We rent handling machines to warehouses. Customers now ask for a white humanoid robot on two legs that moves totes where people work and records training data. Crews change often and the machines get knocked.

1. Volume is 100 a year, at a works cost of no more than 90,000 euros each.
2. It stands 1,730 mm tall, weighs no more than 73 kg with its battery, and walks through an 800 mm door.
3. It has two arms with five-fingered hands. It carries a 25 kg tote by its handholds, close to the body, for as long as a job lasts. It may hold the tote at arm's length for a few seconds, to shelve it.
4. Totes stand anywhere from the floor to a shelf at 1,200 mm.
5. The tote must not slip from the hands if only the hands lose power.
6. It runs on 48 V, to suit our chargers, for four hours at an average of 350 W. One person changes the battery without tools.
7. It has a stop button on the machine and a radio stop, both to category 3 of ISO 13849-1. It must settle before power goes, not drop.
8. It can be hung from a hoist for transport and repair.
9. It works indoors on flat floors, in cardboard dust.
10. Our mechanics exchange a failed joint drive on site within an hour, with hand tools. A broken cover is replaced by itself.
11. It sees the tote and the floor ahead, and shows its state to people in front of it.

The maker is a machine builder with lathes, mills, sheet metal, welding and electronics assembly. Its regular suppliers cast, forge, extrude, mould plastics and rubber, print in plastic and metal, cut gears, and harden, grind and coat.

---

**What a tote asks of the joints**

I start with the load. Each hand carries 12.5 kg, or 123 N, hooked on the fingers about 160 mm beyond the wrist. Legs with six axes each, a waist with three, a neck with two and arms with seven make 31 driven axes.

With the upper arm hanging and the forearm level, the load lies 0.445 m ahead of the shoulder. That is 55 N m, plus about 12 for the arm itself. With the arm straight out it lies 0.77 m ahead: 94 N m plus about 25. The waist then sees both arms, about 240 N m. The brief allows that posture for seconds only, so I size motors on the carry and let peak torque cover the shelf.

The worst leg case is rising from the deepest squat. Some 94 kg lie above the knees, tote included. Half of that, 461 N, acting 0.29 m behind the knee, asks about 135 N m.

**Rods for the legs, round units for turning**

The first choice is a round drive in every joint or push rods where the torque is high. The largest round unit that I can fit has a size 32 strain wave reducer: 96 N m rated, 233 peak, 114 mm across. At the knee it falls 40 N m short of the squat, and a larger one would be wider than the shin. A linear unit is 56 mm across and lies along the bone. Its lever is also longer on a bent knee than on a straight one.

So there are fourteen linear units, all with the same housing, motor frame, bearing and driver. A 0.75 N m motor turns a planetary roller screw of 2 mm lead: 2π × 0.75 × 0.85 / 0.002 gives 2,000 N. Current is limited at 5,000 N. The knee has only one unit, so it gets a 1 mm lead and a 12,000 rpm winding, for 3,680 N. Its lever is 38.5 mm at 130 degrees, which gives 142 N m against 135. That is a thin margin, at the worst angle. The price is screw life: (13 / 3.68)³ is 44 million turns at full force, or 44 km of rod travel. Walking loads are lower, but the thrust bearing beside it has a lower rating than the screw, so that bearing is the first part that I expect to wear. A 3200's 7.6 kN against 1.24 × 3.68 kN gives under 5 million turns at full force, so its life under real loads must be worked out before release.

At hip, waist and ankle, two units side by side work a steel cross: together they pitch, opposed they roll. Standing on one leg with the tote, 94 kg hangs about 130 mm inboard of the hip, the lifted leg included: 120 N m against 139 rated in roll. With all 105 kg on the edge of one foot, 50 mm from the ankle, roll needs 52 N m of the ankle's 61. Pitch has 114 N m, which holds the weight 110 mm ahead of the ankle; the toe is at 155 mm, so leaning on it is a peak load. Each pair shares its force between its two axes, so these ratings hold for one axis at a time.

The hip yaw unit could stand upright above the leg. The thigh would then have to fold 115 degrees past its fork. I lean the axis 30 degrees back, and the same lift is only 85 degrees from the fork's own line.

Round units serve thirteen axes, most of which turn about a limb or need a wide range: size 32 for waist yaw, hip yaw and shoulder pitch, size 25 (47 N m) for shoulder roll, and size 20 (28 N m) for arm twist, forearm twist and neck. The two shoulder pitch units lie back to back inside the chest. Each is 90 mm deep, which leaves 56 mm between them for cables and keeps the robot about 630 mm wide at the elbows. The size 32 bearing takes 310 N m of tilt, and the waist asks about 240 with the torso upright. Bent 45 degrees forward at the same reach it would ask about 380, so I have the controller keep the torso upright while a tote is held out. The smaller units' bearings carry the arm's tilt too, up to about 120 N m at shoulder roll, and I have no rating for them yet.

The elbow needs about 59 N m with the forearm level, and its rod gives 77 there. Held straight out, it is over its rating and under its peak. Two bought 500 N servos work each wrist. With the hand within 30 degrees of straight they give at least 22 N m about either axis alone, against 123 N × 0.16 m = 20. Bent to 60 degrees they give only 12.

**Hands that hold without current**

A finger carries 31 N. With the load 42 mm from the knuckle and a crank of 5 mm, its servo needs 31 × 42 / 5 = 260 N, and up to 330 N in other positions. I take micro servos of 350 N with a self-locking screw, so the hook stays closed without power. A back-drivable finger would need current all the way and would open when it failed. In the four fingers a steel link curls the tip, which saves a second motor in each.

**Torso, battery and stopping**

Four hours at 350 W is 1.4 kWh, which is a 9 kg pack. Built into the chest it would be better placed, but nobody could change it without tools. It slides into the back on four rails instead, meets a blind-mate socket, is caught by an index plunger and is drawn tight by a thumb screw.

No joint has a brake. Brakes on 31 axes would add mass that I don't have, and a locked biped still falls over. A stop therefore goes on two channels to a safety controller. It lets the robot crouch for 3 s, then opens two contactors in series. A brake chopper takes what the motors give back.

Two handles on a bridge behind the shoulders are the hoisting points. The whole robot hangs 83 mm behind the girder: 785 N × 0.083 m = 65 N m, or about 1.4 kN in each lower M5 screw.

Each leg's trunk cable goes through the waist unit's 18 mm tube to a fused hub board, and the arm's cables pass the shoulder's 18 mm tube and then two of 8 mm. Power and data run from driver to driver with plugs. A loop at each hip takes up the bending.

**What 90,000 euros allows at 100 a year**

Frames are milled from 7075. A casting would need patterns and would still be machined at every bore, and 100 or 200 a year doesn't repay that. Crosses are 42CrMo4, because their threads and pilots are short and carry the joint.

Covers divide by count and size. Thigh and shin covers fit both legs, so one mould makes 200 a year; these, the rear arm covers and the two torso shells are moulded in PC-ABS. The front arm covers are handed, and each would need a mould of its own for 100 pieces. They are sintered in PA12, as are the head, the hands and the small covers. Driver boxes, at 1,400 a year, are moulded.

**Putting it together and taking it apart**

Every drive is closed and run on the bench first. Then come the pelvis with its three yaw units, the legs, the spine and girder, the arms from the shoulder outward, the back shell and the electrics tray. Cables are laid while the chest is open. With the covers off, a hip, ankle or waist unit comes out on two fitted bolts and its plugs; the outer hip unit also has a cap glued over its upper bolt. The knee unit is slower: on a straight leg its lower pin sits inside the thigh's fork, so either the knee is bent first or the unit leaves together with the shank.

**Against the brief**

The changes asked for below are not yet in the model that follows, among them the reserve pack, and cables with plugs at both ends in the round units' tubes. They hold up its release, and so does the buyer's answer on the mass.

- Height: met, 1,728 mm.
- Mass: missed. My tally of the links is about 80 kg against 73. I see no cheap way to save 7 kg, so I ask the buyer whether 80 kg, with the reserve pack and a larger battery on top, will do.
- 800 mm door: met, about 630 mm with the arms down.
- 25 kg close to the body: met on rated torque at shoulder (67 N m of 96), elbow (59 of 77) and waist (134 of 183), and at the wrist (about 20 of 26) while it is nearly straight and one axis carries the load. Heat in the hip units while walking is to be tested, and the smaller units' bearings are to be checked for tilt.
- 25 kg at arm's length: peak torque is enough, for seconds and with the torso upright, but balance is to be tested. 240 N m / 1,030 N puts the common centre of gravity 0.23 m forward, past the toes at 155 mm, so the controller moves the hips back about 0.1 m. The same bearings are to be checked. Shoulder pitch needs about 120 N m of 96 rated and 233 peak, the waist 240 of 183 and 456. Loaded arms spread sideways would overload shoulder roll and arm twist, so the controller keeps them in front of the body.
- Floor to 1,200 mm: the shelf's height is met, with the shoulders at 1,390 mm. The floor is to be tested. The knee has 5 % in hand, less what the reserve pack and the larger battery take, and past about 65 degrees of hip flexion the thigh band meets the pelvis cover unless the legs are spread. Band or cover must be cut back, and the knee's sum redone with both packs.
- Grip without power: met by the self-locking servos, which hold 500 N unpowered against 330 N.
- Four hours at 48 V: met on paper by a new pack at exactly 350 W, with no reserve; to be tested. An aged one falls short, so a larger one is needed. I ask the buyer whether the chargers suit its 54.6 V.
- Battery change: met, without tools: a thumb screw and a plunger hold the 9 kg pack. Meanwhile the robot must hang from the hoist, or rest in the posture still sought under stops.
- Stops: missed if the battery itself fails, for the robot then falls. Otherwise there are two channels and a controlled crouch; category 3 is to be assessed. A reserve pack ahead of the contactors must feed drives, computers and safety controller through the crouch; its size and place are to be worked out, and it adds mass. No brake holds the crouch once the contactors open, so it must end in a posture that rests on the floor by itself, tote and all, which is to be found and tested.
- Hoist: the M5 screws hold, with 1.4 kN against a proof load of 8 kN in class 8.8. Handles and bridge are still to be worked out.
- Dust: to be tested. Round units have lip seals and rods have wipers, but the computers' cooling air is unfiltered, so a filter must be added.
- Drive exchange in an hour: missed at the ten round units with cables through their tubes. What they carry must come off, and the cables get new plugs, because a plug is put on after threading. Each of the ten must keep its own length of cable in its tube, with a plug at both ends; room for the plugs is to be found, and the exchange timed. Missed in the hands too: finger and thumb servos are glued in, and so are the digits' pins and the thumb's shaft, so all of these must be changed to come apart with hand tools. Elsewhere to be tested, the knee first.
- Covers: met; they come off on screws. Glued in, the cameras, display and radio modules would be lost with a broken chest, face or computer cover, so small screws hold them and they move to the new one. Only the chest's pane, bezel, trim and side strips, the skull's ears and the shins' knee pads are glued, and a new chest, skull or shin cover comes with its own. Some covers need more taken off first: the arm for a shoulder cap, the head for the neck sleeve, the battery and the handles for the computer cover, the tray and the bridge for the back shell. That costs time, but no second part.
- Seeing and showing: met with empty hands, by cameras in face, chest and wrists, a floor sensor and a chest display. A carried tote hides the floor sensor's view, so the face cameras must look over it; that is to be tested.
- Training data: cameras and encoders are there, but storage is still to be specified.
- Knocks and people nearby: not shown. Balance after a push and the force of a collision must be worked out.
- Cost: not costed, and to be costed before release. The shared linear unit, unhanded leg covers and printed handed covers serve it.

design.py (build123d, millimetres) builds the pieces and their assembly, and ends with product, the parts list, where each made piece names the folder of its shop programs. Its other words: bodies: what moves as one, the first standing still; joins: how the copies of a body hold; joints: a tree, each at 0 in the pose drawn; loops: pins that close a linkage; couples: gears, screws, belts and cables; cables: drawn only; order: each copy with the way it comes from, and how far; show: about six seconds of the product at work; yearly: how many are made in a year; spec: the ratings, loads, sizes and flows of such a product; drives: what moves each axis; tools: tool points with their payload; balances: it walks, flies, swims or balances. Part 1 of 6:

FILE: design.py
"""Apollo, a bipedal humanoid robot: 31 driven axes and two five-fingered hands.

Each link is drawn in a frame of its own, at its joint: x across, y to the back, z up along the straight limb.
"""
import math
from bisect import bisect
from functools import cache, partial
from itertools import accumulate
from types import SimpleNamespace as Sizes

from build123d import *


# ---------------------------------------------------------------- skeleton
HIP_X = 115
HIP_LEAN_IN, HIP_LEAN_BACK = 10, 30  # the hip yaw axis, from the vertical
THIGH, SHANK = 410, 349
KNEE_BACK = 40  # the knee pivot lies behind the line of the leg
ANKLE_Z = 60
WAIST_Y, WAIST_Z = -10, 1037
SHOULDER_X, SHOULDER_Z = 197, 353  # from the waist pivot
SHOULDER_FACE = 118  # output face of the shoulder pitch unit, from the middle
ROLL_FACE = 38  # output face of the shoulder roll unit, behind the shoulder centre
TWIST_Y, TWIST_Z = 15, -60  # output face of the arm twist unit
ELBOW_Y, UPPER_ARM = -35, 283  # elbow pivot, from that face
FOREARM_Y, FOREARM_Z = 38, -70  # output face of the forearm twist unit, from the elbow pivot
FOREARM = 195  # from that face to the wrist
NECK_Z, NECK = 455, 60  # output face of the neck yaw unit above the waist, and the pitch axis above that
NOD_FACE = 31  # output face of the neck pitch unit
HIP_YOKE, WAIST_YOKE = 60, 52  # from a yaw unit's output face to the cross that it carries

# Each axis: angle as it stands, the two ends of its range, all from the straight posture.
AXES = {
    "waist yaw": (0, -60, 60), "waist pitch": (0, -10, 45), "waist roll": (0, -20, 20),
    "neck yaw": (-8, -90, 90), "neck pitch": (0, -30, 35),
    "shoulder pitch": (-1, -60, 170), "shoulder roll": (11, -10, 130), "arm twist": (25, -90, 90), "elbow": (40, 0, 135),
    "forearm twist": (0, -90, 90), "wrist pitch": (15, -60, 60), "wrist yaw": (-12, -35, 35),
    "hip yaw": (0, -35, 35), "hip pitch": (6.5, -25, 115), "hip roll": (4, -20, 35), "knee": (17, 0, 130),
    "ankle pitch": (None, -45, 30), "ankle roll": (None, -20, 20),  # these two stand as the floor asks
}
POSE = {name: angles[0] for name, angles in AXES.items()}

# Rod end centres (x, y, z), each in the frame of the link that carries it.
HIP_ROD, HIP_ANCHOR = (59, -58, 17), (50, -14, -361)
KNEE_ROD, KNEE_ANCHOR = (0, -20, 65), (0, -8, -60)
ANKLE_ROD, ANKLE_ANCHOR = (28, 48, 27), (30, -14, -62)
WAIST_ROD, WAIST_ANCHOR = (49, -50, -24), (46, -50, 256)
ELBOW_ROD, ELBOW_ANCHOR = (0, -15, -38), (0, -60, -25)
WRIST_ROD, WRIST_ANCHOR = (26, -29, 0), (20, -30, -20)
# A rod's lever shortens toward the ends of a wide range, and each drive is rated on the least lever of its whole range. Between the ends they give more (rated N m at degrees):
# knee 50 at 0, 133 at 17, 247 at 60, 209 at 105, 142 at 130; hip pitch 74 at -25, 155 at 0, 240 at 60, 94 at 115; elbow 33 at 0, 80 at 60, 30 at 135.

# ---------------------------------------------------------------- screws and pivots
PITCH = {2: 0.4, 2.5: 0.45, 3: 0.5, 4: 0.7, 5: 0.8, 6: 1, 8: 1.25, 10: 1, 14: 1}
CLEAR = {2: 2.4, 2.5: 2.9, 3: 3.4, 4: 4.5, 5: 5.5, 6: 6.6, 8: 8.4}
CAP_HEAD = {2: 3.8, 2.5: 4.5, 3: 5.5, 4: 7, 5: 8.5, 6: 10, 8: 13}  # ISO 4762
BUTTON_HEAD = {3: 5.7, 4: 7.6, 5: 9.5, 6: 10.5}  # ISO 7380
SOCKET = {2: 1.5, 2.5: 2, 3: 2.5, 4: 3, 5: 4, 6: 5, 8: 6}
LEAD_IN = 0.5
DRAFT, SHUT_OFF = 0.8, 3  # degrees, on mouldings, and on their edges where the cavity shuts on the core
GLUE = 0.04  # play of a bonded seat
PRESS = 0.02  # interference of a pressed one
BEARING_FIT = 0.01  # of a ball bearing's seats, k5 and N7
# A pivot: shoulder screw (pin, shoulder, thread, its length, head), flanged bush, and the fork's ear (inner face, outer face, radius).
# The shoulder goes into a reamed pilot, which takes the joint's load
BIG = Sizes(name="10", screw="10", pin=10, shoulder=18, pilot=6, thread=8, tail=9, head=(16, 7), bush=(12, 9, 18), inner=21, outer=31, ear=15, grams=(23.7, 3.4))
MID = Sizes(name="8", screw="8", pin=8, shoulder=14, pilot=4, thread=6, tail=5.5, head=(13, 5.5), bush=(10, 7.5, 15), inner=14, outer=22, ear=12, grams=(11.3, 2.3))
FINE = Sizes(name="6", screw="6", pin=6, shoulder=9, pilot=2, thread=4, tail=4.5, head=(10, 3.5), bush=(8, 4, 12), inner=10, outer=15, ear=8, grams=(4.3, 1))
# Knee and elbow screws go into aluminium: they have longer threads, and are tightened to 10 and 5 N m.
KNEE_PIVOT = Sizes(**vars(BIG) | dict(screw="10 long", tail=13, grams=(25.3, 3.4)))
ELBOW_PIVOT = Sizes(**vars(MID) | dict(screw="8 long", shoulder=16, pilot=6, tail=11, grams=(13.3, 2.3)))
BUSH_PLAY = 0.03
BUSH_FLANGE, END_PLAY = 1, 0.1
# Fitted bolts of the rod ends: the ground shank goes through the ball into a reamed pilot, so that the thread only clamps.
ROD_BOLT = Sizes(name="10x28", pin=10, shoulder=28, thread=8, tail=10, head=(16, 4.5), pilot=6.5, grams=27)
# The pin of a knee's or elbow's clevis. Its head slides in the near ear and bears on the ball, and a screw draws both against the far ear, so that the fork is never bent.
CLEVIS_PIN = Sizes(d=10, head=16, high=8.5, long=27, play=0.02, thread=6, screw=16, sunk=13.44, holes=10, hole=(2.5, 3))
CLEVIS_HALF, CLEVIS_PLAY = 20, 0.6  # half the fork's width; how much wider its slot is than the ball
WRIST_BOLT = Sizes(name="5x17", pin=5, shoulder=17, thread=4, tail=6, head=(9, 3), pilot=3.3, grams=4.3)
CLIP = Sizes(wall=1.2, tab=2.4, reach=6)  # nylon P-clips
LOOM_D, ARM_LOOM_D = 12, 10  # what they hold: the leg's three cables, and the arm's two
ELBOW_INNER = 30  # the elbow's fork is wider than its pivot's cross would be

# ---------------------------------------------------------------- rotary units
# Depths are below the output face. ring: the reducer's back; mount: the face that seats on the link.
# The heavy size has a crossed roller bearing for 310 N m of tilt: it carries each leg, the torso and each arm.
HEAVY = Sizes(name="Heavy", size=32, od=114, pcd=103, bolt=5, face=6, ring=35, mount=46, body=91, cup=81.3, out_d=80, out_pcd=56, out_bolt=6, out_holes=12, pilot=30,
              stator=85, stack=13, winding=5.5, air=63, rotor=51, torque=1.4, rated=96, peak=233, speed=144, grams=(1130, 620, 220, 333, 120),
              bearing=(25, 37, 7), tube=20, tube_l=78, board=70, clock=90, core=2.1, lead_hole=4.8)
LARGE = Sizes(name="Large", size=25, od=92, pcd=83, bolt=4, face=5, ring=30, mount=40, body=75, cup=63.5, out_d=62, out_pcd=36, out_bolt=5, out_holes=6, pilot=20,
              stator=70, stack=10, winding=5, air=51, rotor=40, torque=0.75, rated=47, peak=110, speed=200, grams=(610, 330, 110, 150, 70),
              bearing=(15, 24, 5), tube=10, tube_l=66, board=51, clock=0, core=1.7, lead_hole=4.2)
SMALL = Sizes(name="Small", size=20, od=70, pcd=62, bolt=3, face=4, ring=26, mount=34, body=55, cup=50.8, out_d=46, out_pcd=30, out_bolt=4, out_holes=6, pilot=16,
              stator=50, stack=14, winding=4, air=35, rotor=26, torque=0.42, rated=28, peak=57, speed=200, grams=(300, 170, 65, 110, 40),
              bearing=LARGE.bearing, tube=LARGE.tube, tube_l=LARGE.tube_l, board=LARGE.board, clock=0, core=LARGE.core, lead_hole=LARGE.lead_hole)
RATIO = 100
SHIELD = 3  # flange of the bearing shield, between reducer and housing
SEAT = 10  # thickness of the link's ring that a unit is screwed to
SPRING_H, SPRING_T, SPRING_FREE = 1.2, 0.3, 2.1  # wave spring behind the rear rotor bearing, whose outer ring slides
for unit in (HEAVY, LARGE, SMALL):
    unit.stack_top = unit.ring + SHIELD + 2.5 + unit.winding
    unit.front = unit.ring - 0.5 + unit.bearing[2]  # the front bearing ends here
    unit.floor = unit.stack_top + unit.stack + unit.winding + 1  # inside of the housing's back wall
    unit.lip = unit.floor + unit.bearing[2] + SPRING_H
    unit.back = unit.lip + 7.5  # the driver board lies here
    unit.hub = unit.bearing[0] - 1  # shaft ends under wave generator and encoder ring
    unit.cap, unit.board_pcd = unit.board + 4, unit.board - 9
    unit.plug_x = unit.board / 2 - 5.2  # the two XT30 sockets, in and out
TUBE_OUT, TUBE_SEAT = 6, 12.5  # the cable tube ends so far behind the rear bearing's lip; its pressed seat is so long
TUBE_FLANGE, TUBE_STEP = (3, 1), 1  # its flange is so much wider and so thick; the output ring's seat is so much narrower
RING_END, RING_T = 3.3, 1  # both encoder rings end here, 0.4 short of the driver's sensor chips
BOARD, CORE, LEAD_HOLE = 1.6, HEAVY.core, HEAVY.lead_hole  # a linear motor's three 1.5 mm2 leads, and the hole that they pass
CAP_H = 8.6
XT30 = Sizes(w=10.2, t=5.2, high=10.7)
BUS_PLUG = (-1.5, 9)  # a CAN socket, from the XT30 beside it

# ---------------------------------------------------------------- linear units, inside
# Depths are below the anchor's rod end centre. shortest: between the two rod end centres.
LINEAR_D, NOSE_D = 56, 32
LINEAR_MOTOR = Sizes(name="Linear", stator=50, stack=25, winding=4, air=35, rotor=26, torque=0.75, peak=2.2, rpm=7000)
KNEE_MOTOR = Sizes(**vars(LINEAR_MOTOR) | dict(name="Knee", rpm=12000))
# size: whose nose and push rod it takes; lead, efficiency: of its planetary roller screw. The knee's one unit has a finer screw and a faster winding.
LONG = Sizes(name="Long", size="Long", stroke=146, shortest=286, nose=262, lead=2, efficiency=0.85, motor=LINEAR_MOTOR)
SHORT = Sizes(**vars(LONG) | dict(name="Short", size="Short", stroke=85, shortest=220, nose=197))
KNEE = Sizes(**vars(LONG) | dict(name="Knee", lead=1, efficiency=0.78, motor=KNEE_MOTOR))
ROD_D, ROD_BORE, ROD_PLAY, ROD_THREAD = 18, 13, 0.06, 11
SCREW_D = 10
EYE, EYE_W, BALL, BALL_HALF, COLLAR_D, EYE_NECK, STUD, STUD_L = 29, 7, 22, 11, 17, 17, 14, 9
LOCK_NUT = Sizes(flats=17, high=4)
CAP_TOP = EYE_NECK + LOCK_NUT.high
THRUST_BEARING, THRUST_TOP = (10, 30, 14), 36  # 3200, double row
CASE_TOP, CASE_END, STACK_TOP = 38, 96, 57
NUT_TOP, NUT_L, NUT_D = 57, 31, 22
THRUST_LIP, CAP_GAP = 26, 0.2  # bore of the two lips that clamp the bearing's outer ring; the cap stays this clear of the housing
CAP_PCD = 43
READER_D, READER_Z = 8, 31.5  # the encoder's reader, in the end cap
FLAT, PIN_FLAT = 26.5, 24  # the driver's seat on the housing, and the room for its sockets' pins
DRIVER_W, DRIVER_ENDS, DRIVER_HOLES = 34, (-28, 38.5), (45, 92)
BOX_PLUG, BOX_BUS = (9.7, 31.5), (13.4, 23.5)  # the driver's two XT30 sockets and its two CAN sockets
BOX_FILLET = 0.75  # inside the driver box's lid: half its wall
GUIDE_L, NOSE_BORE = 12, 24
KEY = Sizes(w=4, play=0.06, d=20, t=6, tip=13.8, way=14)  # a bronze ring between nut and rod; its lug runs in the nose's greased keyway and keeps the rod from turning
GLAND = Sizes(d=24.5, head=5, l=16.5, bush=3.5)  # closes the nose, and holds the guide bush and the wiper
WIPER = Sizes(d=24, t=3, tight=0.1)  # its rubber rim and lip are so much tighter than their seat and the rod
FORCE_PEAK = 5000  # the driver's current limit
for unit in (LONG, SHORT, KNEE):
    unit.force = round(2 * math.pi * unit.motor.torque * unit.efficiency / unit.lead * 1000, -1)
    unit.speed = round(unit.motor.rpm / 60 * unit.lead)
WRIST_SERVO = Sizes(d=30, case=122, rod=8, shortest=145, stroke=60, eye=16, eye_w=3.5, ball=12, ball_half=7, rated=500, peak=1000, speed=90)


# ================================================================ features
PLANES = {"x": Plane.YZ, "y": Plane((0, 0, 0), (1, 0, 0), (0, -1, 0)), "z": Plane.XY}
X, Y, Z = Vector(1, 0, 0), Vector(0, 1, 0), Vector(0, 0, 1)
CUT, KEEP = Mode.SUBTRACT, Mode.INTERSECT
HOLES, MOULDINGS = [], []  # for the machinist and the toolmaker, filled as a piece is built


def outline(corners):
    """A face in XY through corners (u, v) or (u, v, radius)."""
    ends = []
    for before, corner, after in zip([corners[-1], *corners], corners, [*corners[1:], corners[0]]):
        at, radius = Vector(*corner[:2]), corner[2] if len(corner) > 2 else 0
        a, b = (Vector(*before[:2]) - at).normalized(), (Vector(*after[:2]) - at).normalized()
        half = math.radians(a.get_angle(b)) / 2
        run = radius / math.tan(half)
        ends.append((at + a * run, at + (a + b).normalized() * (radius / math.sin(half) - radius) if radius else None, at + b * run))
    edges = []
    for (start, middle, end), following in zip(ends, [*ends[1:], ends[0]]):
        if middle is not None:
            edges.append(Edge.make_three_point_arc(start, middle, end))
        if (following[0] - end).length > 1e-6:
            edges.append(Edge.make_line(end, following[0]))
    return Face(Wire(edges))


def oblong(u0, u1, v0, v1, radius=0):
    return [(u0, v0, radius), (u1, v0, radius), (u1, v1, radius), (u0, v1, radius)]


def mirrored(half):
    """The corners of an outline that is symmetric about u = 0, from those of its right half."""
    return [*half, *((-u, *rest) for u, *rest in reversed(half) if u)]


def prism(axis, start, end, corners):
    """An outline drawn across an axis (x: y, z; y: x, z; z: x, y), from start to end along it."""
    way = {"x": X, "y": Y, "z": Z}[axis]
    return Solid.extrude((PLANES[axis] * outline(corners)).translate(way * start), way * (end - start))


def pad(axis, start, end, corners, mode=Mode.ADD):
    add(prism(axis, start, end, corners), mode=mode)


def drafted(axis, start, end, corners, draft=DRAFT):
    """An outline at start that widens by the draft on its way to end."""
    way = {"x": X, "y": Y, "z": Z}[axis]
    wide = outline(corners).outer_wire().offset_2d(abs(end - start) * math.tan(math.radians(draft)), kind=Kind.INTERSECTION)
    face, back = (PLANES[axis] * Face(wide)).translate(way * end), way * (start - end)
    return Solid.extrude_taper(face if face.normal_at().dot(back) > 0 else -face, back, draft)


def cone(start, way, d, length):
    """A boss or a well that widens by the draft."""
    return Solid.make_cone(d / 2, d / 2 + length * math.tan(math.radians(DRAFT)), length, Plane(Vector(start), z_dir=way))


def moulded(outside, hollows, parting, ports=(), arches=()):
    """A moulding: its outside, which the cavity forms, less the hollows, which the core forms, cut off at the parting.
    Through a port the cavity comes down on the core; through an arch the core runs out along the parting."""
    add(outside.cut(*ports) if ports else outside)
    add([*hollows, *arches], mode=CUT)
    add(parting * Solid.make_box(1000, 1000, 20, Plane((-500, -500, -20))), mode=CUT)
    MOULDINGS.append(Sizes(outside=outside, hollows=hollows, parting=parting, ports=ports, arches=arches))


def pockets(floor, side, corners):
    """The same pocket in both sides of a link."""
    add([prism("x", s * floor, s * side, corners) for s in (1, -1)], mode=CUT)


def rod(start, way, d, length):
    return Solid.make_cylinder(d / 2, length, Plane(Vector(start), z_dir=way))


def spun(profile):
    """A solid of revolution about z, from corners (radius, z)."""
    return Solid.revolve(PLANES["y"] * outline(profile), 360, Axis.Z)


def lathe(profile, mode=Mode.ADD):
    add(spun(profile), mode=mode)


def stepped(bores, rounds):
    """Profile of a turned piece from its bores and its outside, each as rows (diameter, from z, to z), top down."""
    side = lambda rows: [(d / 2, z) for d, *span in rows for z in span]
    return side(rounds) + side(bores)[::-1]


def lead_ins(part, *places, size=LEAD_IN):
    """Chamfers the circular edges at (diameter, z)."""
    circles = part.edges().filter_by(GeomType.CIRCLE)
    chamfer([e for e in circles for d, z in places if abs(2 * e.radius - d) < 1e-3 and abs(e.arc_center.Z - z) < 1e-3], size)


def drill(mouths, way, *steps, lead=0, fit=False, tap=False):
    """Holes from each mouth along way, in steps of (diameter, depth); a fit is reamed or bored."""
    profile = [(0, 0), *([(steps[0][0] / 2 + lead, 0)] if lead else [])]
    for (d, depth), top in zip(steps, [lead, *(depth for _, depth in steps)]):
        profile += [(d / 2, top), (d / 2, depth)]
    hole = spun([*profile, (0, steps[-1][1])])
    add([Plane(Vector(mouth), z_dir=way) * hole for mouth in mouths], mode=CUT)
    HOLES.extend(Sizes(mouth=Vector(mouth), way=Vector(way).normalized(), steps=steps, lead=lead, fit=fit or bool(lead), tap=tap) for mouth in mouths)


def tap(mouths, way, d, depth, through=False):
    """Tapped holes; a blind one is drilled three pitches deeper."""
    drill(mouths, way, (d, depth), *([] if through else [(d - PITCH[d], depth + 3 * PITCH[d])]), tap=True)


def circle_of(pcd, count, start=0, z=0):
    return [Vector(pcd / 2, 0, z).rotate(Axis.Z, start + k * 360 / count) for k in range(count)]


def spot(frame, *xyz):
    return (frame * Pos(*xyz)).position


def heading(frame, way):
    return (frame * Pos(way)).position - frame.position


def facing(at, way, across=None):
    return Location(Plane(Vector(at), x_dir=across, z_dir=way))


def tip_room(u, frame):
    """For the tips of the three screws that hold a rotary unit together."""
    drill([spot(frame, p) for p in circle_of(u.pcd, 3, 0, -u.mount)], heading(frame, -Z), (CLEAR[u.bolt], 2))


def unit_seat(u, frame, deep=SEAT):
    """Bore and tapped holes for a rotary unit whose output face is at frame, in a ring that is so deep."""
    down, through = heading(frame, -Z), deep < 2 * SEAT
    drill([spot(frame, 0, 0, -u.mount)], down, (u.body + 0.1, deep), lead=LEAD_IN)
    tap([spot(frame, p) for p in circle_of(u.pcd, 6, 30, -u.mount)], down, u.bolt, deep if through else SEAT + 1, through)
    tip_room(u, frame)


def output_bolts(u, z):
    """Six screws; on a heavy unit, the six of its twelve that lie between a fork's ears."""
    return [p for p in circle_of(u.out_pcd, u.out_holes, 0, z) if u.out_holes == 6 or abs(p.X) < u.out_pcd / 3]


def output_seat(u, frame, thickness, sunk=0):
    """Pilot bore and screw holes of a link on that unit's output."""
    up = heading(frame, Z)
    drill([frame.position], up, (u.pilot + 0.1, thickness), lead=LEAD_IN)
    steps = [(CAP_HEAD[u.out_bolt] + 1, sunk)] if sunk else []
    drill([spot(frame, p) for p in output_bolts(u, thickness)], -up, *steps, (CLEAR[u.out_bolt], thickness))


def bush_seats(p, centre, way, inner=None):
    """The two bores of a fork."""
    inner = inner or p.inner
    drill([Vector(centre) - way * (inner + p.outer - p.inner)], way, (p.bush[0], 2 * (inner + p.outer - p.inner)), fit=True)


def bolt_seat(b, mouths, way, depth=None):
    """Reamed pilot and thread for a fitted bolt; depth: of the metal, where the thread runs through."""
    drill(mouths, way, (b.pin, b.pilot), fit=True)
    tap([Vector(mouth) + way * b.pilot for mouth in mouths], way, b.thread, depth - b.pilot if depth else b.tail + 1, through=bool(depth))


def twin_seat(b, centre, way, half):
    """The same from both sides of a link that is 2 x half wide, with one thread."""
    drill([Vector(centre) + way * half], -way, (b.pin, b.pilot), fit=True)
    bolt_seat(b, [Vector(centre) - way * half], way, 2 * half - b.pilot)


def clevis_slot(low, high, radius=0):
    """The slot for a rod end, whose ball lies against the far ear."""
    return oblong(-BALL_HALF, BALL_HALF + CLEVIS_PLAY, low, high, radius)


def clevis_bores(centre, half=CLEVIS_HALF):
    """For the clevis pin's head in the near ear, and for its shank and its countersunk screw in the far one."""
    c = CLEVIS_PIN
    drill([Vector(centre) + X * half], -X, (c.head, half - BALL_HALF), lead=LEAD_IN)
    drill([Vector(centre) - X * half], X, (c.d, half - BALL_HALF), lead=(c.sunk - c.d) / 2 + half - CLEVIS_HALF)


# ================================================================ standard parts
@cache
def make_cap_screw(d, length):
    with BuildPart() as screw:
        r, head = d / 2, CAP_HEAD[d] / 2
        lathe([(0, d), (head - d / 10, d), (head, 0.9 * d), (head, 0), (r, 0), (r, 0.12 * d - length), (0.76 * r, -length), (0, -length)])
        with BuildSketch(Plane.XY.offset(d)):
            RegularPolygon(SOCKET[d] / 2, 6, major_radius=False)
        extrude(amount=-0.55 * d, mode=CUT)
    return screw.part


@cache
def make_button_screw(d, length):
    with BuildPart() as screw:
        r, head, high = d / 2, BUTTON_HEAD[d] / 2, 0.55 * d
        lathe([(0, high), (0.4 * head, high), (0.9 * head, 0.4 * high), (head, 0.15 * high), (head, 0), (r, 0), (r, 0.1 * d - length), (0.8 * r, -length), (0, -length)])
        with BuildSketch(Plane.XY.offset(high)):
            RegularPolygon(0.3 * d, 6, major_radius=False)
        extrude(amount=-0.6 * high, mode=CUT)
    return screw.part


def make_sunk_screw(d, length, head):
    with BuildPart() as screw:
        r = d / 2
        lathe([(0, 0), (head / 2, 0), (r, r - head / 2), (r, 0.1 * d - length), (0.8 * r, -length), (0, -length)])
        with BuildSketch():
            RegularPolygon(d / 3, 6, major_radius=False)
        extrude(amount=-0.4 * d, mode=CUT)
    return screw.part


@cache
def make_tapping_screw():
    with BuildPart() as screw:
        lathe([(0, 2.4), (1.8, 2.4), (2.75, 1.4), (2.75, 0), (1.45, 0), (1.45, -7.2), (0.3, -9.5), (0, -9.5)])
        pad("z", 1.2, 2.4, oblong(-1.4, 1.4, -0.35, 0.35), CUT)
        pad("z", 1.2, 2.4, oblong(-0.35, 0.35, -1.4, 1.4), CUT)
    return screw.part


@cache
def make_ring(bore, d, top, bottom):
    """A plain ring: bearing rings, bushes, magnet rings."""
    with BuildPart() as ring:
        lathe(oblong(bore / 2, d / 2, bottom, top))
    return ring.part


def make_bearing_ring(bearing, outer):
    bore, d, width = bearing
    split, groove, play = bore + 0.32 * (d - bore), 0.4, 0.05 * outer
    race = [(split + 2 * play, width, 0.65 * width - play), (split + 2 * (play - groove), 0.65 * width - play, 0.35 * width + play), (split + 2 * play, 0.35 * width + play, 0)]
    with BuildPart() as ring:
        lathe(stepped(race, [(d, width, 0)]) if outer else stepped([(bore, width, 0)], race))
    return ring.part


def make_shoulder_screw(p, play=0.01):
    with BuildPart() as screw:
        top = p.shoulder + p.head[1]
        lathe(stepped([(0, top, -p.tail)], [(p.head[0], top, p.shoulder), (p.pin - play, p.shoulder, 0), (p.thread, 0, -p.tail)]))
        lead_ins(screw, (p.head[0], top), (p.thread, -p.tail))
        with BuildSketch(Plane.XY.offset(top)):
            RegularPolygon(p.pin / 4, 6, major_radius=False)
        extrude(amount=-0.6 * p.head[1], mode=CUT)
    return screw.part


def make_flanged_bush(p):
    d, length, flange = p.bush
    with BuildPart() as bush:
        lathe(stepped([(p.pin + BUSH_PLAY, BUSH_FLANGE, BUSH_FLANGE - length)], [(flange, BUSH_FLANGE, 0), (d, 0, BUSH_FLANGE - length)]))
    return bush.part


def make_wave_spring(u):
    """Three waves, drawn at its working height."""
    wave = (SPRING_H - SPRING_T) / 2
    rims = [Edge.make_spline([Vector(d / 2, 0, wave + wave * math.cos(math.radians(3 * a))).rotate(Axis.Z, a) for a in range(0, 360, 10)], periodic=True) for d in (u.bearing[1] - 4.4, u.bearing[1] - 0.4)]
    with BuildPart() as spring:
        extrude(Face.make_surface_from_curves(*rims), amount=SPRING_T, dir=Z)
    return spring.part


def make_clip(d):
    """A P-clip on z = 0, its screw at the origin, its cable along y."""
    r = d / 2 + CLIP.wall
    with BuildPart() as clip:
        pad("z", 0, CLIP.tab, [(-5, -5, 4.9), (CLIP.reach + d / 2, -5), (CLIP.reach + d / 2, 5), (-5, 5, 4.9)])
        add(rod(clip_eye(d) - Y * 5, Y, 2 * r, 10))
        add(rod(clip_eye(d) - Y * 5, Y, d, 10), mode=CUT)
        drill([(0, 0, 0)], Z, (CLEAR[4], CLIP.tab))
    return clip.part


def clip_eye(d):
    return Vector(CLIP.reach + d / 2, 0, d / 2 + CLIP.wall + 0.1)


def make_stator(m):
    """Lamination stack from z = 0 down, with its end windings."""
    with BuildPart() as stator:
        inside, outside = m.air + 2.6, m.stator - 4
        lathe(stepped([(inside, m.winding, 0), (m.air, 0, -m.stack), (inside, -m.stack, -m.stack - m.winding)],
                      [(outside, m.winding, 0), (m.stator, 0, -m.stack), (outside, -m.stack, -m.stack - m.winding)]))
    return stator.part


def make_rotor(m):
    return make_ring(m.rotor, m.air - 1.2, 2, -m.stack - 2)


# ================================================================ rotary unit
def make_reducer_ring(u):
    """Circular spline and the outer race of the crossed roller bearing."""
    with BuildPart() as ring:
        lathe(stepped([(u.out_d + 0.1, -u.face, -12), (u.cup + 3, -12, 10 - u.ring), (u.cup + 0.1, 10 - u.ring, 2 - u.ring), (u.cup + 2, 2 - u.ring, -u.ring)], [(u.od, -u.face, -u.ring)]))
        drill(circle_of(u.pcd, 6, 30) + circle_of(u.pcd, 3), -Z, (CLEAR[u.bolt], u.ring))
    return ring.part


def make_reducer_output(u):
    """Output flange, inner race and flexspline; the cable tube's flange stops in its counterbore."""
    seat = u.tube_l - u.lip - TUBE_OUT - TUBE_FLANGE[1]
    with BuildPart() as output:
        lathe(stepped([(u.tube + TUBE_FLANGE[0] + 0.2, 2, seat), (u.tube, seat, -14), (u.cup - 1.2, -14, 2.5 - u.ring)], [(u.pilot, 2, 0), (u.out_d, 0, -13), (u.cup, -13, 2.5 - u.ring)]))
        drill(circle_of(u.out_pcd, u.out_holes), -Z, (u.out_bolt, 10))
    return output.part


def make_wave_generator(u):
    with BuildPart() as plug:
        lathe(oblong(u.hub / 2, u.cup / 2 - 0.65, 2.5 - u.ring, 10 - u.ring))
        lathe(oblong(u.hub / 2 + 4, u.cup / 2 - 7, 6 - u.ring, 10 - u.ring), CUT)
    return plug.part


def turned_shield(u):
    d, width = u.bearing[1:]
    top, flange, spigot, end, seat = 2 - u.ring, -u.ring - SHIELD, -u.ring - SHIELD - 1.5, -u.front, d - BEARING_FIT
    boss = [(d + 6, spigot, end)] if end < spigot else []
    with BuildPart() as shield:
        lathe(stepped([(d - 3, top, end + width), (seat, end + width, end)], [(u.cup + 1.96, top, -u.ring), (u.od, -u.ring, flange), (u.stator, flange, spigot), *boss]))
        lead_ins(shield, (seat, end), (u.cup + 1.96, top), (u.stator, spigot))
    return shield.part


def make_shield(u):
    with BuildPart() as shield:
        add(turned_shield(u))
        drill(circle_of(u.pcd, 6, 30) + circle_of(u.pcd, 3), -Z, (CLEAR[u.bolt], u.mount))
    return shield.part


def turned_rotary_housing(u):
    d = u.bearing[1]
    top, stack_end, seat = -u.ring - SHIELD, -u.stack_top - u.stack, d + BEARING_FIT
    tail = [(u.body, -u.mount, -u.floor - 3), (u.cap, -u.floor - 3, -u.back)] if u.body > u.cap else [(u.body, -u.mount, -u.back)]
    with BuildPart() as housing:
        lathe(stepped([(u.stator + GLUE, top, stack_end), (u.stator - 3, stack_end, -u.floor), (seat, -u.floor, -u.lip), (d - 4, -u.lip, -u.lip - 1.5), (u.hub + 20, -u.lip - 1.5, -u.back)],
                      [(u.od, top, -u.mount), *tail]))
        lead_ins(housing, (u.stator + GLUE, top), (seat, -u.floor), (u.body, tail[0][2]))
    return housing.part


def driver_frame(u):
    """The driver's seat on a unit's back; z points away from the unit."""
    return Pos(0, 0, -u.back) * Rot(0, 0, u.clock) * Rot(0, 180, 0)


def make_rotary_housing(u):
    back = driver_frame(u)
    with BuildPart() as housing:
        add(turned_rotary_housing(u))
        flange = u.mount - u.ring - SHIELD
        drill(circle_of(u.pcd, 6, 30, -u.mount), Z, (CLEAR[u.bolt], flange))
        tap(circle_of(u.pcd, 3, 0, -u.mount), Z, u.bolt, flange, through=True)
        tap([spot(back, p) for p in circle_of(u.board_pcd, 3, 90)], Z, 2.5, 7)
        drill([spot(back, 0, -u.board_pcd / 2, 0)], Z, (u.lead_hole, u.back - u.floor))  # motor leads
        drill([spot(back, s * u.plug_x, 0, 0) for s in (1, -1)], Z, (11, 2.5))  # the sockets' pins
    return housing.part


def make_rotor_shaft(u):
    bore = u.bearing[0]
    top, seat, end = 10 - u.ring, -u.stack_top - u.stack - 2, -u.lip - 4
    with BuildPart() as shaft:
        lathe(stepped([(u.tube + 1, top, end)], [
            (u.hub + PRESS, top, 2.5 - u.ring), (bore + BEARING_FIT, 2.5 - u.ring, -u.front), (bore + 2.5, -u.front, 2 - u.stack_top), (u.rotor - GLUE, 2 - u.stack_top, seat),
            (u.rotor + 2, seat, seat - 1.5), (bore + 2.5, seat - 1.5, -u.floor), (bore + BEARING_FIT, -u.floor, end + 2), (u.hub - GLUE, end + 2, end)]))
        lead_ins(shaft, (u.hub + PRESS, top), (u.rotor - GLUE, 2 - u.stack_top), (u.hub - GLUE, end))
    return shaft.part


def make_cable_tube(u):
    """Pressed into the output up to its flange; the output's encoder ring stops on the shoulder at its other end."""
    top, flange, shoulder = u.tube_l, u.tube_l - TUBE_FLANGE[1], TUBE_OUT - 2 - RING_END + RING_T
    with BuildPart() as tube:
        lathe(stepped([(u.tube - 2, top, 0)], [(u.tube + TUBE_FLANGE[0], top, flange), (u.tube + PRESS, flange, flange - TUBE_SEAT), (u.tube - 0.1, flange - TUBE_SEAT - 1, shoulder), (u.tube - TUBE_STEP - PRESS, shoulder, 0)]))
        lead_ins(tube, (u.tube - 2, top))
    return tube.part


def make_rotor_encoder_ring(u):
    with BuildPart() as ring:
        lathe(stepped([(u.hub, 0, -2), (u.hub + 8, -2, -RING_END)], [(u.hub + 18, 0, -RING_END)]))
    return ring.part


def make_round_driver(u):
    with BuildPart() as board:
        lathe(oblong(u.tube / 2, u.board / 2, 0, BOARD))
        drill(circle_of(u.board_pcd, 3, 90), Z, (2.7, BOARD))
        drill([(0, -u.board_pcd / 2, 0)], Z, (u.lead_hole, BOARD))
    return board.part


def make_rotary_cap(u):
    r, wall, screws = u.cap / 2, 1.5, circle_of(u.board_pcd, 3, 90)
    wells = [cone(p + Z * (CAP_H - 3), Z, 5, 4) + rod(p + Z, Z, CLEAR[2.5], CAP_H) for p in screws]
    (bus_x, bus_y), half, end = BUS_PLUG, XT30.t / 2 + 0.6, XT30.w / 2 + 0.7
    window = [(-half, -end, 1), (half, -end, 1), (half, end, 1), (bus_x + 3, bus_y + 3, 1), (bus_x - 3, bus_y + 3, 1), (bus_x - 3, end, 1), (-half, end - 2, 1)]  # for an XT30 and a CAN plug
    openings = [cone((0, 0, CAP_H - 2), Z, u.tube + 2, 3), *(drafted("z", CAP_H - 2, CAP_H + 1, [(s * (u.plug_x + x), y, radius) for x, y, radius in window]) for s in (1, -1))]
    outside = spun([(0, CAP_H), (r - 0.2, CAP_H, 2), (r, -1), (0, -1)])
    room = spun([(0, CAP_H - wall), (r - wall - 0.2, CAP_H - wall, 0.5), (r - wall, -2), (0, -2)])
    with BuildPart() as cap:
        moulded(outside.cut(*wells, *openings), [room.cut(*(cone(p + Z * BOARD, Z, 7, CAP_H) for p in screws))], Plane.XY)
    return cap.part


# ================================================================ linear unit
def make_rod_end():
    """Its bore runs along x, its stud points down."""
    with BuildPart() as end:
        add(rod((-EYE_W / 2, 0, 0), X, EYE, EYE_W))
        lathe([(0, -11.5), (EYE_W / 2 - 0.2, -11.5), (EYE_W / 2 + 0.5, -14), (STUD / 2, 1 - EYE_NECK), (STUD / 2, -CAP_TOP - 6), (0, -CAP_TOP - 6)])
        Sphere(BALL / 2 + 0.05, rotation=(0, 90, 0), mode=CUT)
    return end.part


def make_ball(d, half, bore, collar):
    """The necked ball of a high-misalignment rod end, along z, with a collar to bear on at each end."""
    neck = 0.62 * bore
    shoulder = math.sqrt(d * d / 4 - neck * neck)
    side = [(neck, shoulder), (collar / 2, half - 0.7), (collar / 2, half), (bore / 2, half)]
    with BuildPart() as ball:
        with BuildSketch(Plane.XZ):
            with BuildLine():
                Polyline(*side, *((r, -z) for r, z in side[::-1]))
                ThreePointArc((neck, -shoulder), (d / 2, 0), (neck, shoulder))
            make_face()
        revolve(axis=Axis.Z)
    return ball.part


def make_lock_nut():
    with BuildPart() as nut:
        with BuildSketch(Plane.XY.offset(-CAP_TOP)):
            RegularPolygon(LOCK_NUT.flats / 2, 6, major_radius=False, rotation=30)
            Circle(STUD / 2, mode=CUT)
        extrude(amount=LOCK_NUT.high)
    return nut.part


def make_rod_cap():
    """The dome over a hip's outer rod end; z runs along the bolt, from under its head."""
    d, high = ROD_BOLT.head
    with BuildPart() as cap:
        lathe([(0, high + 1.5), (11.5, high + 1.5, 5.5), (11.5, 0), (d / 2 + 0.2, 0), (d / 2 + 0.2, high), (0, high)])
    return cap.part


def turned_clevis_pin(stock=0):
    """Its head bears on z = 0; stock: left on both diameters for grinding."""
    c = CLEVIS_PIN
    head, shank = c.head - c.play + stock, c.d - c.play + stock
    with BuildPart() as pin:
        lathe(stepped([(0, c.high, -c.long)], [(head, c.high, 0), (shank, 0, -c.long)]))
        lead_ins(pin, (head, c.high), (shank, -c.long), size=LEAD_IN + stock)
    return pin.part


def make_clevis_pin():
    c = CLEVIS_PIN
    with BuildPart() as pin:
        add(turned_clevis_pin())
        tap([(0, 0, -c.long)], Z, c.thread, c.screw - 1)
        drill(circle_of(c.holes, 2, 0, c.high), -Z, c.hole)  # for the pin spanner that holds it
    return pin.part


def turned_end_cap():
    """Its lip bears on the thrust bearing's outer ring."""
    d, face = THRUST_BEARING[1], CAP_GAP - CASE_TOP
    with BuildPart() as cap:
        lathe(stepped([(STUD, -CAP_TOP, -27), (THRUST_LIP, -27, -THRUST_TOP), (d + 0.04, -THRUST_TOP, face)], [(LINEAR_D, -CAP_TOP, face)]))
        lead_ins(cap, (d + 0.04, face), (LINEAR_D, -CAP_TOP))
    return cap.part


def make_end_cap():
    with BuildPart() as cap:
        add(turned_end_cap())
        pad("z", -CASE_TOP, -CAP_TOP, oblong(-20, 20, -LINEAR_D, -PIN_FLAT), CUT)
        drill(circle_of(CAP_PCD, 4, 45, -CAP_TOP), -Z, (8, 5), (CLEAR[4], CASE_TOP))
        drill([(0, -PIN_FLAT, -READER_Z)], Y, (READER_D + 0.1, PIN_FLAT - 10))
    return cap.part


def turned_linear_housing():
    bore, d, width = THRUST_BEARING
    m, lip = LINEAR_MOTOR, -THRUST_TOP - width
    with BuildPart() as housing:
        lathe(stepped([(d, -CASE_TOP, lip), (THRUST_LIP, lip, lip - 2), (m.stator - 3, lip - 2, -STACK_TOP), (m.stator + GLUE, -STACK_TOP, -CASE_END)], [(LINEAR_D, -CASE_TOP, -CASE_END)]))
        lead_ins(housing, (d, -CASE_TOP), (m.stator + GLUE, -CASE_END))
    return housing.part


NOSE_SCREWS = [Vector(0, -1, 0).rotate(Axis.Z, angle) for angle in (135, 225)]  # the driver's lower screw is the third


def make_linear_housing():
    with BuildPart() as housing:
        add(turned_linear_housing())
        pad("z", -CASE_END, -CASE_TOP, oblong(-20, 20, -LINEAR_D, -FLAT), CUT)
        pad("z", -CASE_TOP - 3, -CASE_TOP, oblong(-20, 20, -LINEAR_D, -PIN_FLAT), CUT)
        tap(circle_of(CAP_PCD, 4, 45, -CASE_TOP), -Z, 4, 14, through=True)
        tap([(0, -FLAT, -DRIVER_HOLES[0])], Y, 3, 7)
        drill([(0, -FLAT, -DRIVER_HOLES[1])], Y, (CLEAR[3], 5))
        drill([(0, -FLAT, 2.5 - STACK_TOP)], Y, (LEAD_HOLE, 6))  # motor leads
        for way in NOSE_SCREWS:
            drill([way * (LINEAR_D / 2) - Z * DRIVER_HOLES[1]], -way, (CLEAR[3], 5))
    return housing.part


def turned_nose(u):
    top, seat, end, spigot = 8.5 - CASE_END, GLAND.l + 0.5 - u.nose, GLAND.head - u.nose, LINEAR_MOTOR.stator - 0.1
    with BuildPart() as nose:
        lathe(stepped([(NOSE_BORE, top, seat), (GLAND.d, seat, end)], [(spigot, top, -CASE_END), (2 * FLAT - 0.4, -CASE_END, -CASE_END - 3), (NOSE_D, -CASE_END - 3, end)]))
        lead_ins(nose, (spigot, top), (NOSE_BORE, top), (GLAND.d, end))
    return nose.part


def make_nose(u):
    half = (KEY.w + KEY.play) / 2
    with BuildPart() as nose:
        add(turned_nose(u))
        for way in (*NOSE_SCREWS, -Y):
            tap([way * (LINEAR_MOTOR.stator / 2) - Z * DRIVER_HOLES[1]], -way, 3, 8.5)
        pad("z", -u.nose, 0, oblong(0, KEY.way, -half, half), CUT)
    return nose.part


def make_key():
    with BuildPart() as key:
        with BuildSketch() as ring:
            Circle(KEY.d / 2)
            add(outline([(0, -KEY.w / 2), (KEY.tip, -KEY.w / 2, 0.4), (KEY.tip, KEY.w / 2, 0.4), (0, KEY.w / 2)]))
            fillet(ring.vertices().filter_by(lambda v: KEY.d / 2 - 1 < v.X < KEY.d / 2), 1.6)
        extrude(amount=KEY.t)
        drill([(0, 0, KEY.t)], -Z, (STUD + 0.1, KEY.t))
    return key.part


def make_gland():
    g, spigot = GLAND, GLAND.d - GLUE
    with BuildPart() as gland:
        lathe(stepped([(ROD_D + 0.6, g.l, g.bush + GUIDE_L), (ROD_D + 2, g.bush + GUIDE_L, WIPER.t), (WIPER.d, WIPER.t, 0)], [(spigot, g.l, g.head), (NOSE_D, g.head, 0)]))
        lead_ins(gland, (spigot, g.l), (NOSE_D, 0), (WIPER.d, 0), (ROD_D + 2, WIPER.t))
    return gland.part


def make_wiper():
    rim, lip = (WIPER.d + WIPER.tight) / 2, (ROD_D - ROD_PLAY - WIPER.tight) / 2
    with BuildPart() as wiper:
        lathe([(rim, 0), (rim, WIPER.t), (lip + 0.6, WIPER.t), (lip + 0.6, 1.5), (lip, 0.5), (lip, 0)])
    return wiper.part


def make_rotor_bell():
    """Carries the magnets; the roller nut runs inside it."""
    m, top, end = LINEAR_MOTOR, -THRUST_TOP - THRUST_BEARING[2], -STACK_TOP - LINEAR_MOTOR.stack - 2
    with BuildPart() as bell:
        lathe(stepped([(SCREW_D, top, top - 4.5), (NUT_D + 1, top - 4.5, end)], [(16, top, top - 2.5), (m.rotor + 2, top - 2.5, 2 - STACK_TOP), (m.rotor - GLUE, 2 - STACK_TOP, end)]))
        lead_ins(bell, (m.rotor - GLUE, end), (16, top))
    return bell.part


def make_roller_screw(u):
    collar, end = -THRUST_TOP - THRUST_BEARING[2] - 4.5, -NUT_TOP - NUT_L - u.stroke - 2
    with BuildPart() as screw:
        lathe(stepped([(0, -27.5, end)], [(SCREW_D, -27.5, -THRUST_TOP), (SCREW_D + BEARING_FIT, -THRUST_TOP, collar), (15, collar, collar - 2), (SCREW_D, collar - 2, end)]))
    return screw.part


NUT_END = NUT_L + KEY.t + STUD_L  # its stud goes through the key into the push rod


def make_roller_nut():
    with BuildPart() as nut:
        lathe(stepped([(SCREW_D + 0.1, 0, -NUT_END)], [(NUT_D, 0, -NUT_L), (STUD, -NUT_L, -NUT_END)]))
    return nut.part


def make_encoder_nut():
    """The lock nut of the thrust bearing; its rim is the encoder's pole ring."""
    with BuildPart() as nut:
        lathe(stepped([(SCREW_D, -28, -THRUST_TOP)], [(23, -28, 1 - THRUST_TOP), (16, 1 - THRUST_TOP, -THRUST_TOP)]))
        drill(circle_of(17, 2, 0, -28), -Z, (2.5, 3))
    return nut.part


def rod_length(u):
    return u.shortest - CAP_TOP - NUT_TOP - NUT_L - KEY.t


def make_push_rod(u):
    length = rod_length(u)
    with BuildPart() as tube:
        lathe(stepped([(STUD, 0, -ROD_THREAD), (ROD_BORE, -ROD_THREAD, ROD_THREAD - length), (STUD, ROD_THREAD - length, -length)], [(ROD_D - ROD_PLAY, 0, -length)]))
        lead_ins(tube, (ROD_D - ROD_PLAY, -length))
    return tube.part


DRIVER_SPAN = DRIVER_HOLES[1] - DRIVER_HOLES[0]
LEADS_Y = sum(DRIVER_HOLES) / 2 + 2.5 - STACK_TOP


def make_flat_driver():
    with BuildPart() as board:
        pad("z", 0, BOARD, oblong(-DRIVER_W / 2, DRIVER_W / 2, *DRIVER_ENDS))
        drill([(0, s * DRIVER_SPAN / 2, 0) for s in (1, -1)], Z, (3.2, BOARD))
        drill([(0, LEADS_Y, 0)], Z, (LEAD_HOLE, BOARD))
    return board.part


def make_driver_box():
    w, low, top, high = DRIVER_W / 2 + 0.5, DRIVER_ENDS[0] - 1.4, DRIVER_ENDS[1] + 1.5, 10
    screws = [Y * (s * DRIVER_SPAN / 2) for s in (1, -1)]
    outside = drafted("z", high, -6, oblong(-w - 1.4, w + 1.4, low - 1.5, top + 1.5, 2.5))
    outside = outside.chamfer(1, None, outside.edges().group_by(Axis.Z)[-1])
    wells = [cone(p + Z * (high - 3.2), Z, 6, 4) + cone(p + Z, Z, CLEAR[3], high) for p in screws]
    room = drafted("z", high - 1.5, -7, oblong(0.1 - w, w - 0.1, low, top, 1)).cut(*(cone(p + Z * BOARD, Z, 8.4, high) for p in screws))
    room = room.fillet(BOX_FILLET, room.faces().sort_by(Axis.Z)[-1].edges())
    notch = lambda middle, half, up: [(middle + u, v, r) for u, v, r in mirrored([(half + 0.8, -7, 0), (half, BOARD + up, 0.6)])]
    plug_ways = [prism("y", top - 1, top + 12, notch(s * BOX_PLUG[0], XT30.w / 2 + 0.6, XT30.t + 0.6)) for s in (1, -1)]
    bus_ways = [prism("x", s * (w - 1), s * (w + 12), notch(BOX_BUS[1], 3, 3.6)) for s in (1, -1)]
    with BuildPart() as box:
        moulded(outside.cut(*wells), [room], Plane.XY.offset(-4.8), arches=[rod((0, -60, -FLAT), Y, LINEAR_D + 0.6, 120), *plug_ways, *bus_ways])
    return box.part


def make_wrist_servo_case():
    u = WRIST_SERVO
    with BuildPart() as case:
        add(rod((-u.eye_w / 2, 0, 0), X, u.eye, u.eye_w))
        lathe([(0, -6.5), (1.6, -6.5), (3, -11), (u.d / 2, -12, 2), (u.d / 2, -88), (10, -94), (10, -u.case), (u.rod / 2 + 0.05, -u.case), (u.rod / 2 + 0.05, -45), (0, -45)])
        Sphere(u.ball / 2 + 0.05, rotation=(0, 90, 0), mode=CUT)
    return case.part


def make_wrist_servo_rod():
    u = WRIST_SERVO
    with BuildPart() as ram:
        add(rod((-u.eye_w / 2, 0, 0), X, u.eye, u.eye_w))
        lathe([(0, 6.5), (1.6, 6.5), (2.2, 13), (u.rod / 2, 17), (u.rod / 2, u.shortest - 45.5), (0, u.shortest - 45.5)])
        Sphere(u.ball / 2 + 0.05, rotation=(0, 90, 0), mode=CUT)
    return ram.part


# ================================================================ crosses
def hub_half(p, inner=None):
    return (inner or p.inner) - BUSH_FLANGE - END_PLAY


def make_cross(p):
    half = hub_half(p)
    with BuildPart() as cross:
        pad("z", -p.bush[2] / 2 - 1, p.bush[2] / 2 + 1, oblong(-half, half, -half, half, half - p.bush[2] / 2 + 1))
        for way in (X, Y):
            twin_seat(p, (0, 0, 0), way, half)
    return cross.part


# ================================================================ sculpted bodies
LIMB = Plane((0, 0, 0), (0, 0, 1), (0, 1, 0))  # rows then read: z, x from and to, y from and to, fullness, y of the seam


def section(x, y0, y1, z0, z1, n, mid, slope, side):
    """The outline across X at x: y0 to y1 wide at height mid, z0 to z1 high. n: 2 an ellipse, 3 full, 6 nearly square; (above, below) if they differ. Both halves lean in from mid by slope, the draft."""
    y, half, edges = (y0 + y1) / 2, (y1 - y0) / 2, []
    for high, power in zip((z1 - mid, z0 - mid), n if isinstance(n, tuple) else (n, n)):
        if abs(high) < 1e-6:
            edges.append(Edge.make_line((x, y1, mid), (x, y0, mid)))
            continue
        lean = min(slope * abs(high), 0.6 * half)
        turns = [k * math.pi / 400 for k in range(401)]
        rise = [abs(math.sin(t)) ** (2 / power) if 0 < k < 400 else 0 for k, t in enumerate(turns)]
        fine = [Vector(x, y + (half - lean * r) * math.copysign(abs(math.cos(t)) ** (2 / power), math.cos(t)), mid + high * r) for t, r in zip(turns, rise)]
        run = [0, *accumulate((b - a).length for a, b in zip(fine, fine[1:]))]
        spots = [(bisect(run, s := run[-1] * k / 12) - 1, s) for k in range(1, 12)]
        points = [fine[0], *(fine[i] + (fine[i + 1] - fine[i]) * ((s - run[i]) / (run[i + 1] - run[i])) for i, s in spots), fine[-1]]
        ways = [Vector(0, -lean, way * high).normalized() * (run[-1] / 12) for way in (1, -1)]
        edges.append(Edge.make_spline(points, ways, parameters=list(range(13)), scale=False))
    return Wire([edges[side < 0], Edge.make_line((x, y0, mid), (x, y1, mid))] if side else edges)

def rounded(s, depth, how):
    """Rows that close the end s over depth: a "dome", a barrel about "y" or "z" (which narrows at its tip, for draft), or "flat" with an edge of that radius."""
    x, y0, y1, z0, z1, n, mid = s
    y, out = (y0 + y1) / 2, []
    for f in (0.12, 0.2, 0.3, 0.4, 0.5, 0.6, 0.7, 0.8, 0.87, 0.93, 0.97, 0.99, 1):
        fy, fz = {"dome": (f, f), "y": (1, f), "z": (f, 1 - (1 - f) ** 4 * 1.3), "flat": (1, 1)}[how]
        edge = abs(depth) * (1 - f) * (how == "flat")
        out.append((x + depth * (1 - math.sqrt(1 - f * f)), y + (y0 - y) * fy + edge, y + (y1 - y) * fy - edge, mid + (z0 - mid) * fz + edge, mid + (z1 - mid) * fz - edge, n, mid))
    return out


def even(rows):
    """Rows at even steps, on curves that pass through the given ones and never overshoot them: a loft through uneven sections bulges."""
    flat = [(*r[:5], *(r[5] if isinstance(r[5], tuple) else (r[5], r[5])), r[6]) for r in rows]
    steps = [math.hypot(b[0] - a[0], max(abs(v - u) for u, v in zip(a[1:5], b[1:5]))) for a, b in zip(flat, flat[1:])]
    rates = [[(v - u) / h for u, v in zip(a, b)] for a, b, h in zip(flat, flat[1:], steps)]
    slopes = [rates[0], *([2 * p * q / (p + q) if p * q > 0 else 0 for p, q in zip(a, b)] for a, b in zip(rates, rates[1:])), rates[-1]]
    out, count = [], min(max(round(sum(steps) / 15), 20), 40)
    for i in range(count):
        s, k = i * sum(steps) / (count - 1), 0
        while k < len(steps) - 1 and s > steps[k]:
            s, k = s - steps[k], k + 1
        t, h = s / steps[k], steps[k]
        r = [(1 + 2 * t) * (1 - t) ** 2 * a + t * (1 - t) ** 2 * h * p + t * t * (3 - 2 * t) * b + t * t * (t - 1) * h * q for a, b, p, q in zip(flat[k], flat[k + 1], slopes[k], slopes[k + 1])]
        out.append((*r[:5], (r[5], r[6]), r[7]))
    return out


def laid(rows, wall, start, end, past):
    rows = [(*r[:5], r[5] if len(r) > 5 else 2.5, r[6] if len(r) > 6 else (r[3] + r[4]) / 2) for r in rows]
    if wall:
        slope = lambda k, i: (rows[min(k + 1, len(rows) - 1)][i] - rows[max(k - 1, 0)][i]) / (rows[min(k + 1, len(rows) - 1)][0] - rows[max(k - 1, 0)][0])
        rows = [(r[0], *(r[i] + wall * math.hypot(1, slope(k, i)) * (1 if i % 2 else -1) for i in range(1, 5)), *r[5:]) for k, r in enumerate(rows)]
    for way, how in ((1, start), (-1, end)):
        first, rest = (rows[0], rows[1:]) if way > 0 else (rows[-1], rows[-2::-1])
        first = (first[0] + way * (wall if how else -past * bool(wall)), *first[1:])
        rows = ((rounded(first, way * max(how[0] - wall, 1), how[1]) if how else [first]) + rest)[::way]
    return even(rows)


def body(rows, wall=0.0, start=None, end=None, side=0, past=1.0, draft=0, at=LIMB):
    """A smooth solid along X through rows (x, y0, y1, z0, z1, n, mid); n and mid may be left off; mid = z0 (a flat bottom) is for solid bodies with square or dome ends only.
    start, end: (depth, "dome", "y", "z" or "flat") closes that end inside the first or last x, round or with an edge radius, and the next row lies further in than depth; None cuts it square and leaves it open.
    With wall: the room inside, which runs past an open end. side: 1 or -1 gives only what lies above or below mid; a room then reaches 1 past it, so that a half shell is the one less the other. at: where X, Y and Z lie."""
    rows = [(*r[:6], r[6] - side * bool(wall)) for r in laid(rows, wall, start, end, past)]
    near = [(rows[max(k - 1, 0)], rows[min(k + 1, len(rows) - 1)]) for k in range(len(rows))]
    steep = [min(math.hypot(1, max(abs(b[1] - a[1]), abs(b[2] - a[2])) / (b[0] - a[0])), 4) for a, b in near]
    return Solid.make_loft([at * section(*r, math.tan(math.radians(draft)) * s, side) for r, s in zip(rows, steep)])


# ================================================================ pelvis and legs
UPRIGHT = Rot(180, 0, 0)  # a unit with its output face down
WAIST_UNIT = Pos(0, WAIST_Y, WAIST_Z - WAIST_YOKE)
HIP_UNIT = Pos(0, 0, HIP_YOKE) * UPRIGHT  # in the yoke's frame
RING_R = HEAVY.od / 2  # outside of a heavy unit's seat
WAIST_SEAT = 24  # depth of the pelvis' ring, which overhangs its block
COLLAR_H, COLLAR_PAD, COLLAR_HALF, COLLAR_GRIP = 44, 62, 28, 9  # the hip collar's height; its flange from the yaw axis, half as wide, and thick under a screw's head
COLLAR_MIDDLE = -HEAVY.mount - COLLAR_H / 2
COLLAR_BOLTS = [(s * 15, COLLAR_MIDDLE + k * 13) for s in (1, -1) for k in (1, -1)]
COLLAR_DOWELS, DOWEL_D, DOWEL_L, DOWEL_OUT = [(s * 21, COLLAR_MIDDLE) for s in (1, -1)], 10, 30, 11  # they carry the hip pitch torque
DOWEL_SLOT = 1  # the collar takes the second dowel in a slot, which is so much longer along the line between them
HOOD_SCREWS = [(s * HEAVY.pcd / 2, 0) for s in (1, -1)]
COVER_SCREW = (-75, 927)  # y and z of the pelvis cover's two screws
COVER_TAB = 20
PELVIS_BACK = 100
IMU_SCREWS = [(s * 11, PELVIS_BACK, 940) for s in (1, -1)]


def collar_frame(side):
    """The hip collar's frame: at its unit's output face, y toward the pelvis."""
    return sided(leg_frames(HIP_Z)[0], side) * HIP_UNIT * Rot(0, 0, 90 * side)


def make_pelvis():
    top, low, high, front = WAIST_Z - WAIST_YOKE - HEAVY.mount, 884, 952, 30
    flange = spot(collar_frame(1), 0, COLLAR_PAD, 0)
    half = lambda z: flange.X - (z - flange.Z) * math.tan(math.radians(HIP_LEAN_IN))
    with BuildPart() as pelvis:
        pad("y", front, PELVIS_BACK, mirrored([(half(low), low), (half(high), high)]))
        pad("x", -60, 60, oblong(0, WAIST_Y + RING_R + 3, top, high), CUT)
        with BuildSketch(Plane.XY.offset(top - WAIST_SEAT)) as ring:
            with Locations((0, WAIST_Y)):
                Circle(RING_R)
            add(outline(oblong(-COVER_TAB, COVER_TAB, COVER_SCREW[0] - 7, 0)))
            fillet(ring.vertices().filter_by(lambda v: COVER_SCREW[0] < v.Y < 0 and abs(v.X) < RING_R - 1), 4.2)
        extrude(amount=WAIST_SEAT)
        pad("y", front, PELVIS_BACK, oblong(-9, 9, low + 7, top - 18, 6.5), CUT)  # the legs' cables go through here
        pad("z", low, low + 14, oblong(-9, 9, 0, 62, 6.5), CUT)
        unit_seat(HEAVY, WAIST_UNIT, top - low)
        for s in (1, -1):
            at, way = collar_frame(s), heading(collar_frame(s), Y)
            add(at * prism("y", 0, COLLAR_PAD, oblong(-COLLAR_HALF - 1, COLLAR_HALF + 1, -150, 0)), mode=CUT)  # the collar's flange passes the ring
            add(facing((s * half(top), 0, top), -way, Y) * prism("z", 0, 30, oblong(31, 50, -15, 15, 4.2)), mode=CUT)
            tap([spot(at, x, COLLAR_PAD, z) for x, z in COLLAR_BOLTS], way, 8, 17)
            drill([spot(at, x, COLLAR_PAD, z) for x, z in COLLAR_DOWELS], way, (DOWEL_D, DOWEL_L - DOWEL_OUT), fit=True)
            tap([(s * COVER_TAB, *COVER_SCREW)], X * -s, 4, 9)
        tap(IMU_SCREWS, -Y, 3, 7)
    return pelvis.part


def make_hip_collar():
    top, low = -HEAVY.mount, -HEAVY.mount - COLLAR_H
    with BuildPart() as collar:
        with BuildSketch(Plane.XY.offset(low)) as ring:
            Circle(RING_R)
            add(outline(oblong(-COLLAR_HALF, COLLAR_HALF, 0, COLLAR_PAD)))
            fillet(ring.vertices().filter_by(lambda v: 1 < v.Y < RING_R), 10.5)
        extrude(amount=COLLAR_H)
        drill([(0, 0, top)], -Z, (HEAVY.body + 0.1, COLLAR_H), lead=LEAD_IN)
        tap(circle_of(HEAVY.pcd, 6, 0, top), -Z, HEAVY.bolt, SEAT + 1)
        for turn in (90, -90):  # the left and the right unit
            tip_room(HEAVY, Rot(0, 0, turn))
        drill([(x, -RING_R, z) for x, z in COLLAR_BOLTS], Y, (CAP_HEAD[8] + 1, RING_R + COLLAR_PAD - COLLAR_GRIP), (CLEAR[8], RING_R + COLLAR_PAD))
        hole, slot = (Vector(x, COLLAR_PAD, z) for x, z in COLLAR_DOWELS)
        drill([hole], -Y, (DOWEL_D, DOWEL_OUT + 1), fit=True)
        with BuildSketch(Plane(slot, X, -Y)):
            SlotCenterToCenter(DOWEL_SLOT, DOWEL_D)
        extrude(amount=DOWEL_OUT + 1, mode=CUT)
        tap([(x, y, low) for x, y in HOOD_SCREWS], Z, 4, 9)
    return collar.part


def yoke(lever, high, splay, arm):
    """A fork on a heavy unit's output, z toward the unit, with an arm to each rod end; splay sets the arms wider than the ears, and arm is their inner face."""
    (x, y, z), p, half, face = lever, BIG, HEAVY.out_pcd / 2 + 8, lever[0] - BALL_HALF
    with BuildPart() as fork:
        with BuildSketch(Plane.YZ):
            with BuildLine():
                CenterArc((0, 0), p.ear, 0, 360)
                CenterArc((y, z), 11, 0, 360)
                Polyline((-half, high), (half, high), (half, high - 10))
            make_hull()
        extrude(amount=p.outer + splay, both=True)
        pad("y", -24, 60, oblong(-p.inner, p.inner, -20, high - 10), CUT)
        if splay:
            pad("z", -20, high, mirrored([(p.outer, 60), (p.outer, -14, 15), (p.outer + splay, -34, 10), (p.outer + splay, -80)]), KEEP)
        pad("z", -20, high - 10, mirrored([(p.inner, 0), *([(p.inner, -22, 20), (arm, -half - 8)] if splay else []), (arm, -90)]), CUT)
        pad("z", -20, high, oblong(-arm, arm, -90, -half, 8), CUT)
        for s in (1, -1):
            add(rod((s * (p.outer + splay), y, z), X * s, COLLAR_D + 1, face - p.outer - splay))
            bolt_seat(ROD_BOLT, [(s * face, y, z)], X * -s, face - arm)
        output_seat(HEAVY, Pos(0, 0, high) * UPRIGHT, 10, 3)
        bush_seats(p, (0, 0, 0), X)
    return fork.part


def make_hip_yoke():
    return yoke(HIP_ROD, HIP_YOKE, 8, BIG.inner + 8)


def make_waist_yoke():
    x, y, z = WAIST_ROD
    return yoke((x, y, -z), WAIST_YOKE, 0, BIG.inner)


def roll_fork(p, way, reach, z=0):
    """Rounds and parts the two ears, front and back, of a fork about height z that points up (way 1) or down."""
    r, lift = p.ear, Pos(0, 0, z)
    add(lift * prism("y", -p.outer - 2, p.outer + 2, [(60, way * 40), (60, -way * reach), (r, -way * reach, 5), (r, way * r, r), (-r, way * r, r), (-r, -way * reach, 5), (-60, -way * reach), (-60, way * 40)]), mode=CUT)
    add(lift * prism("x", -60, 60, mirrored([(p.inner, way * 40), (p.inner, -way * reach, 4)])), mode=CUT)
    bush_seats(p, (0, 0, z), Y)


THIGH_BACK = 58
THIGH_SCREWS = (-150, -290)
BAND_SCREW = -80
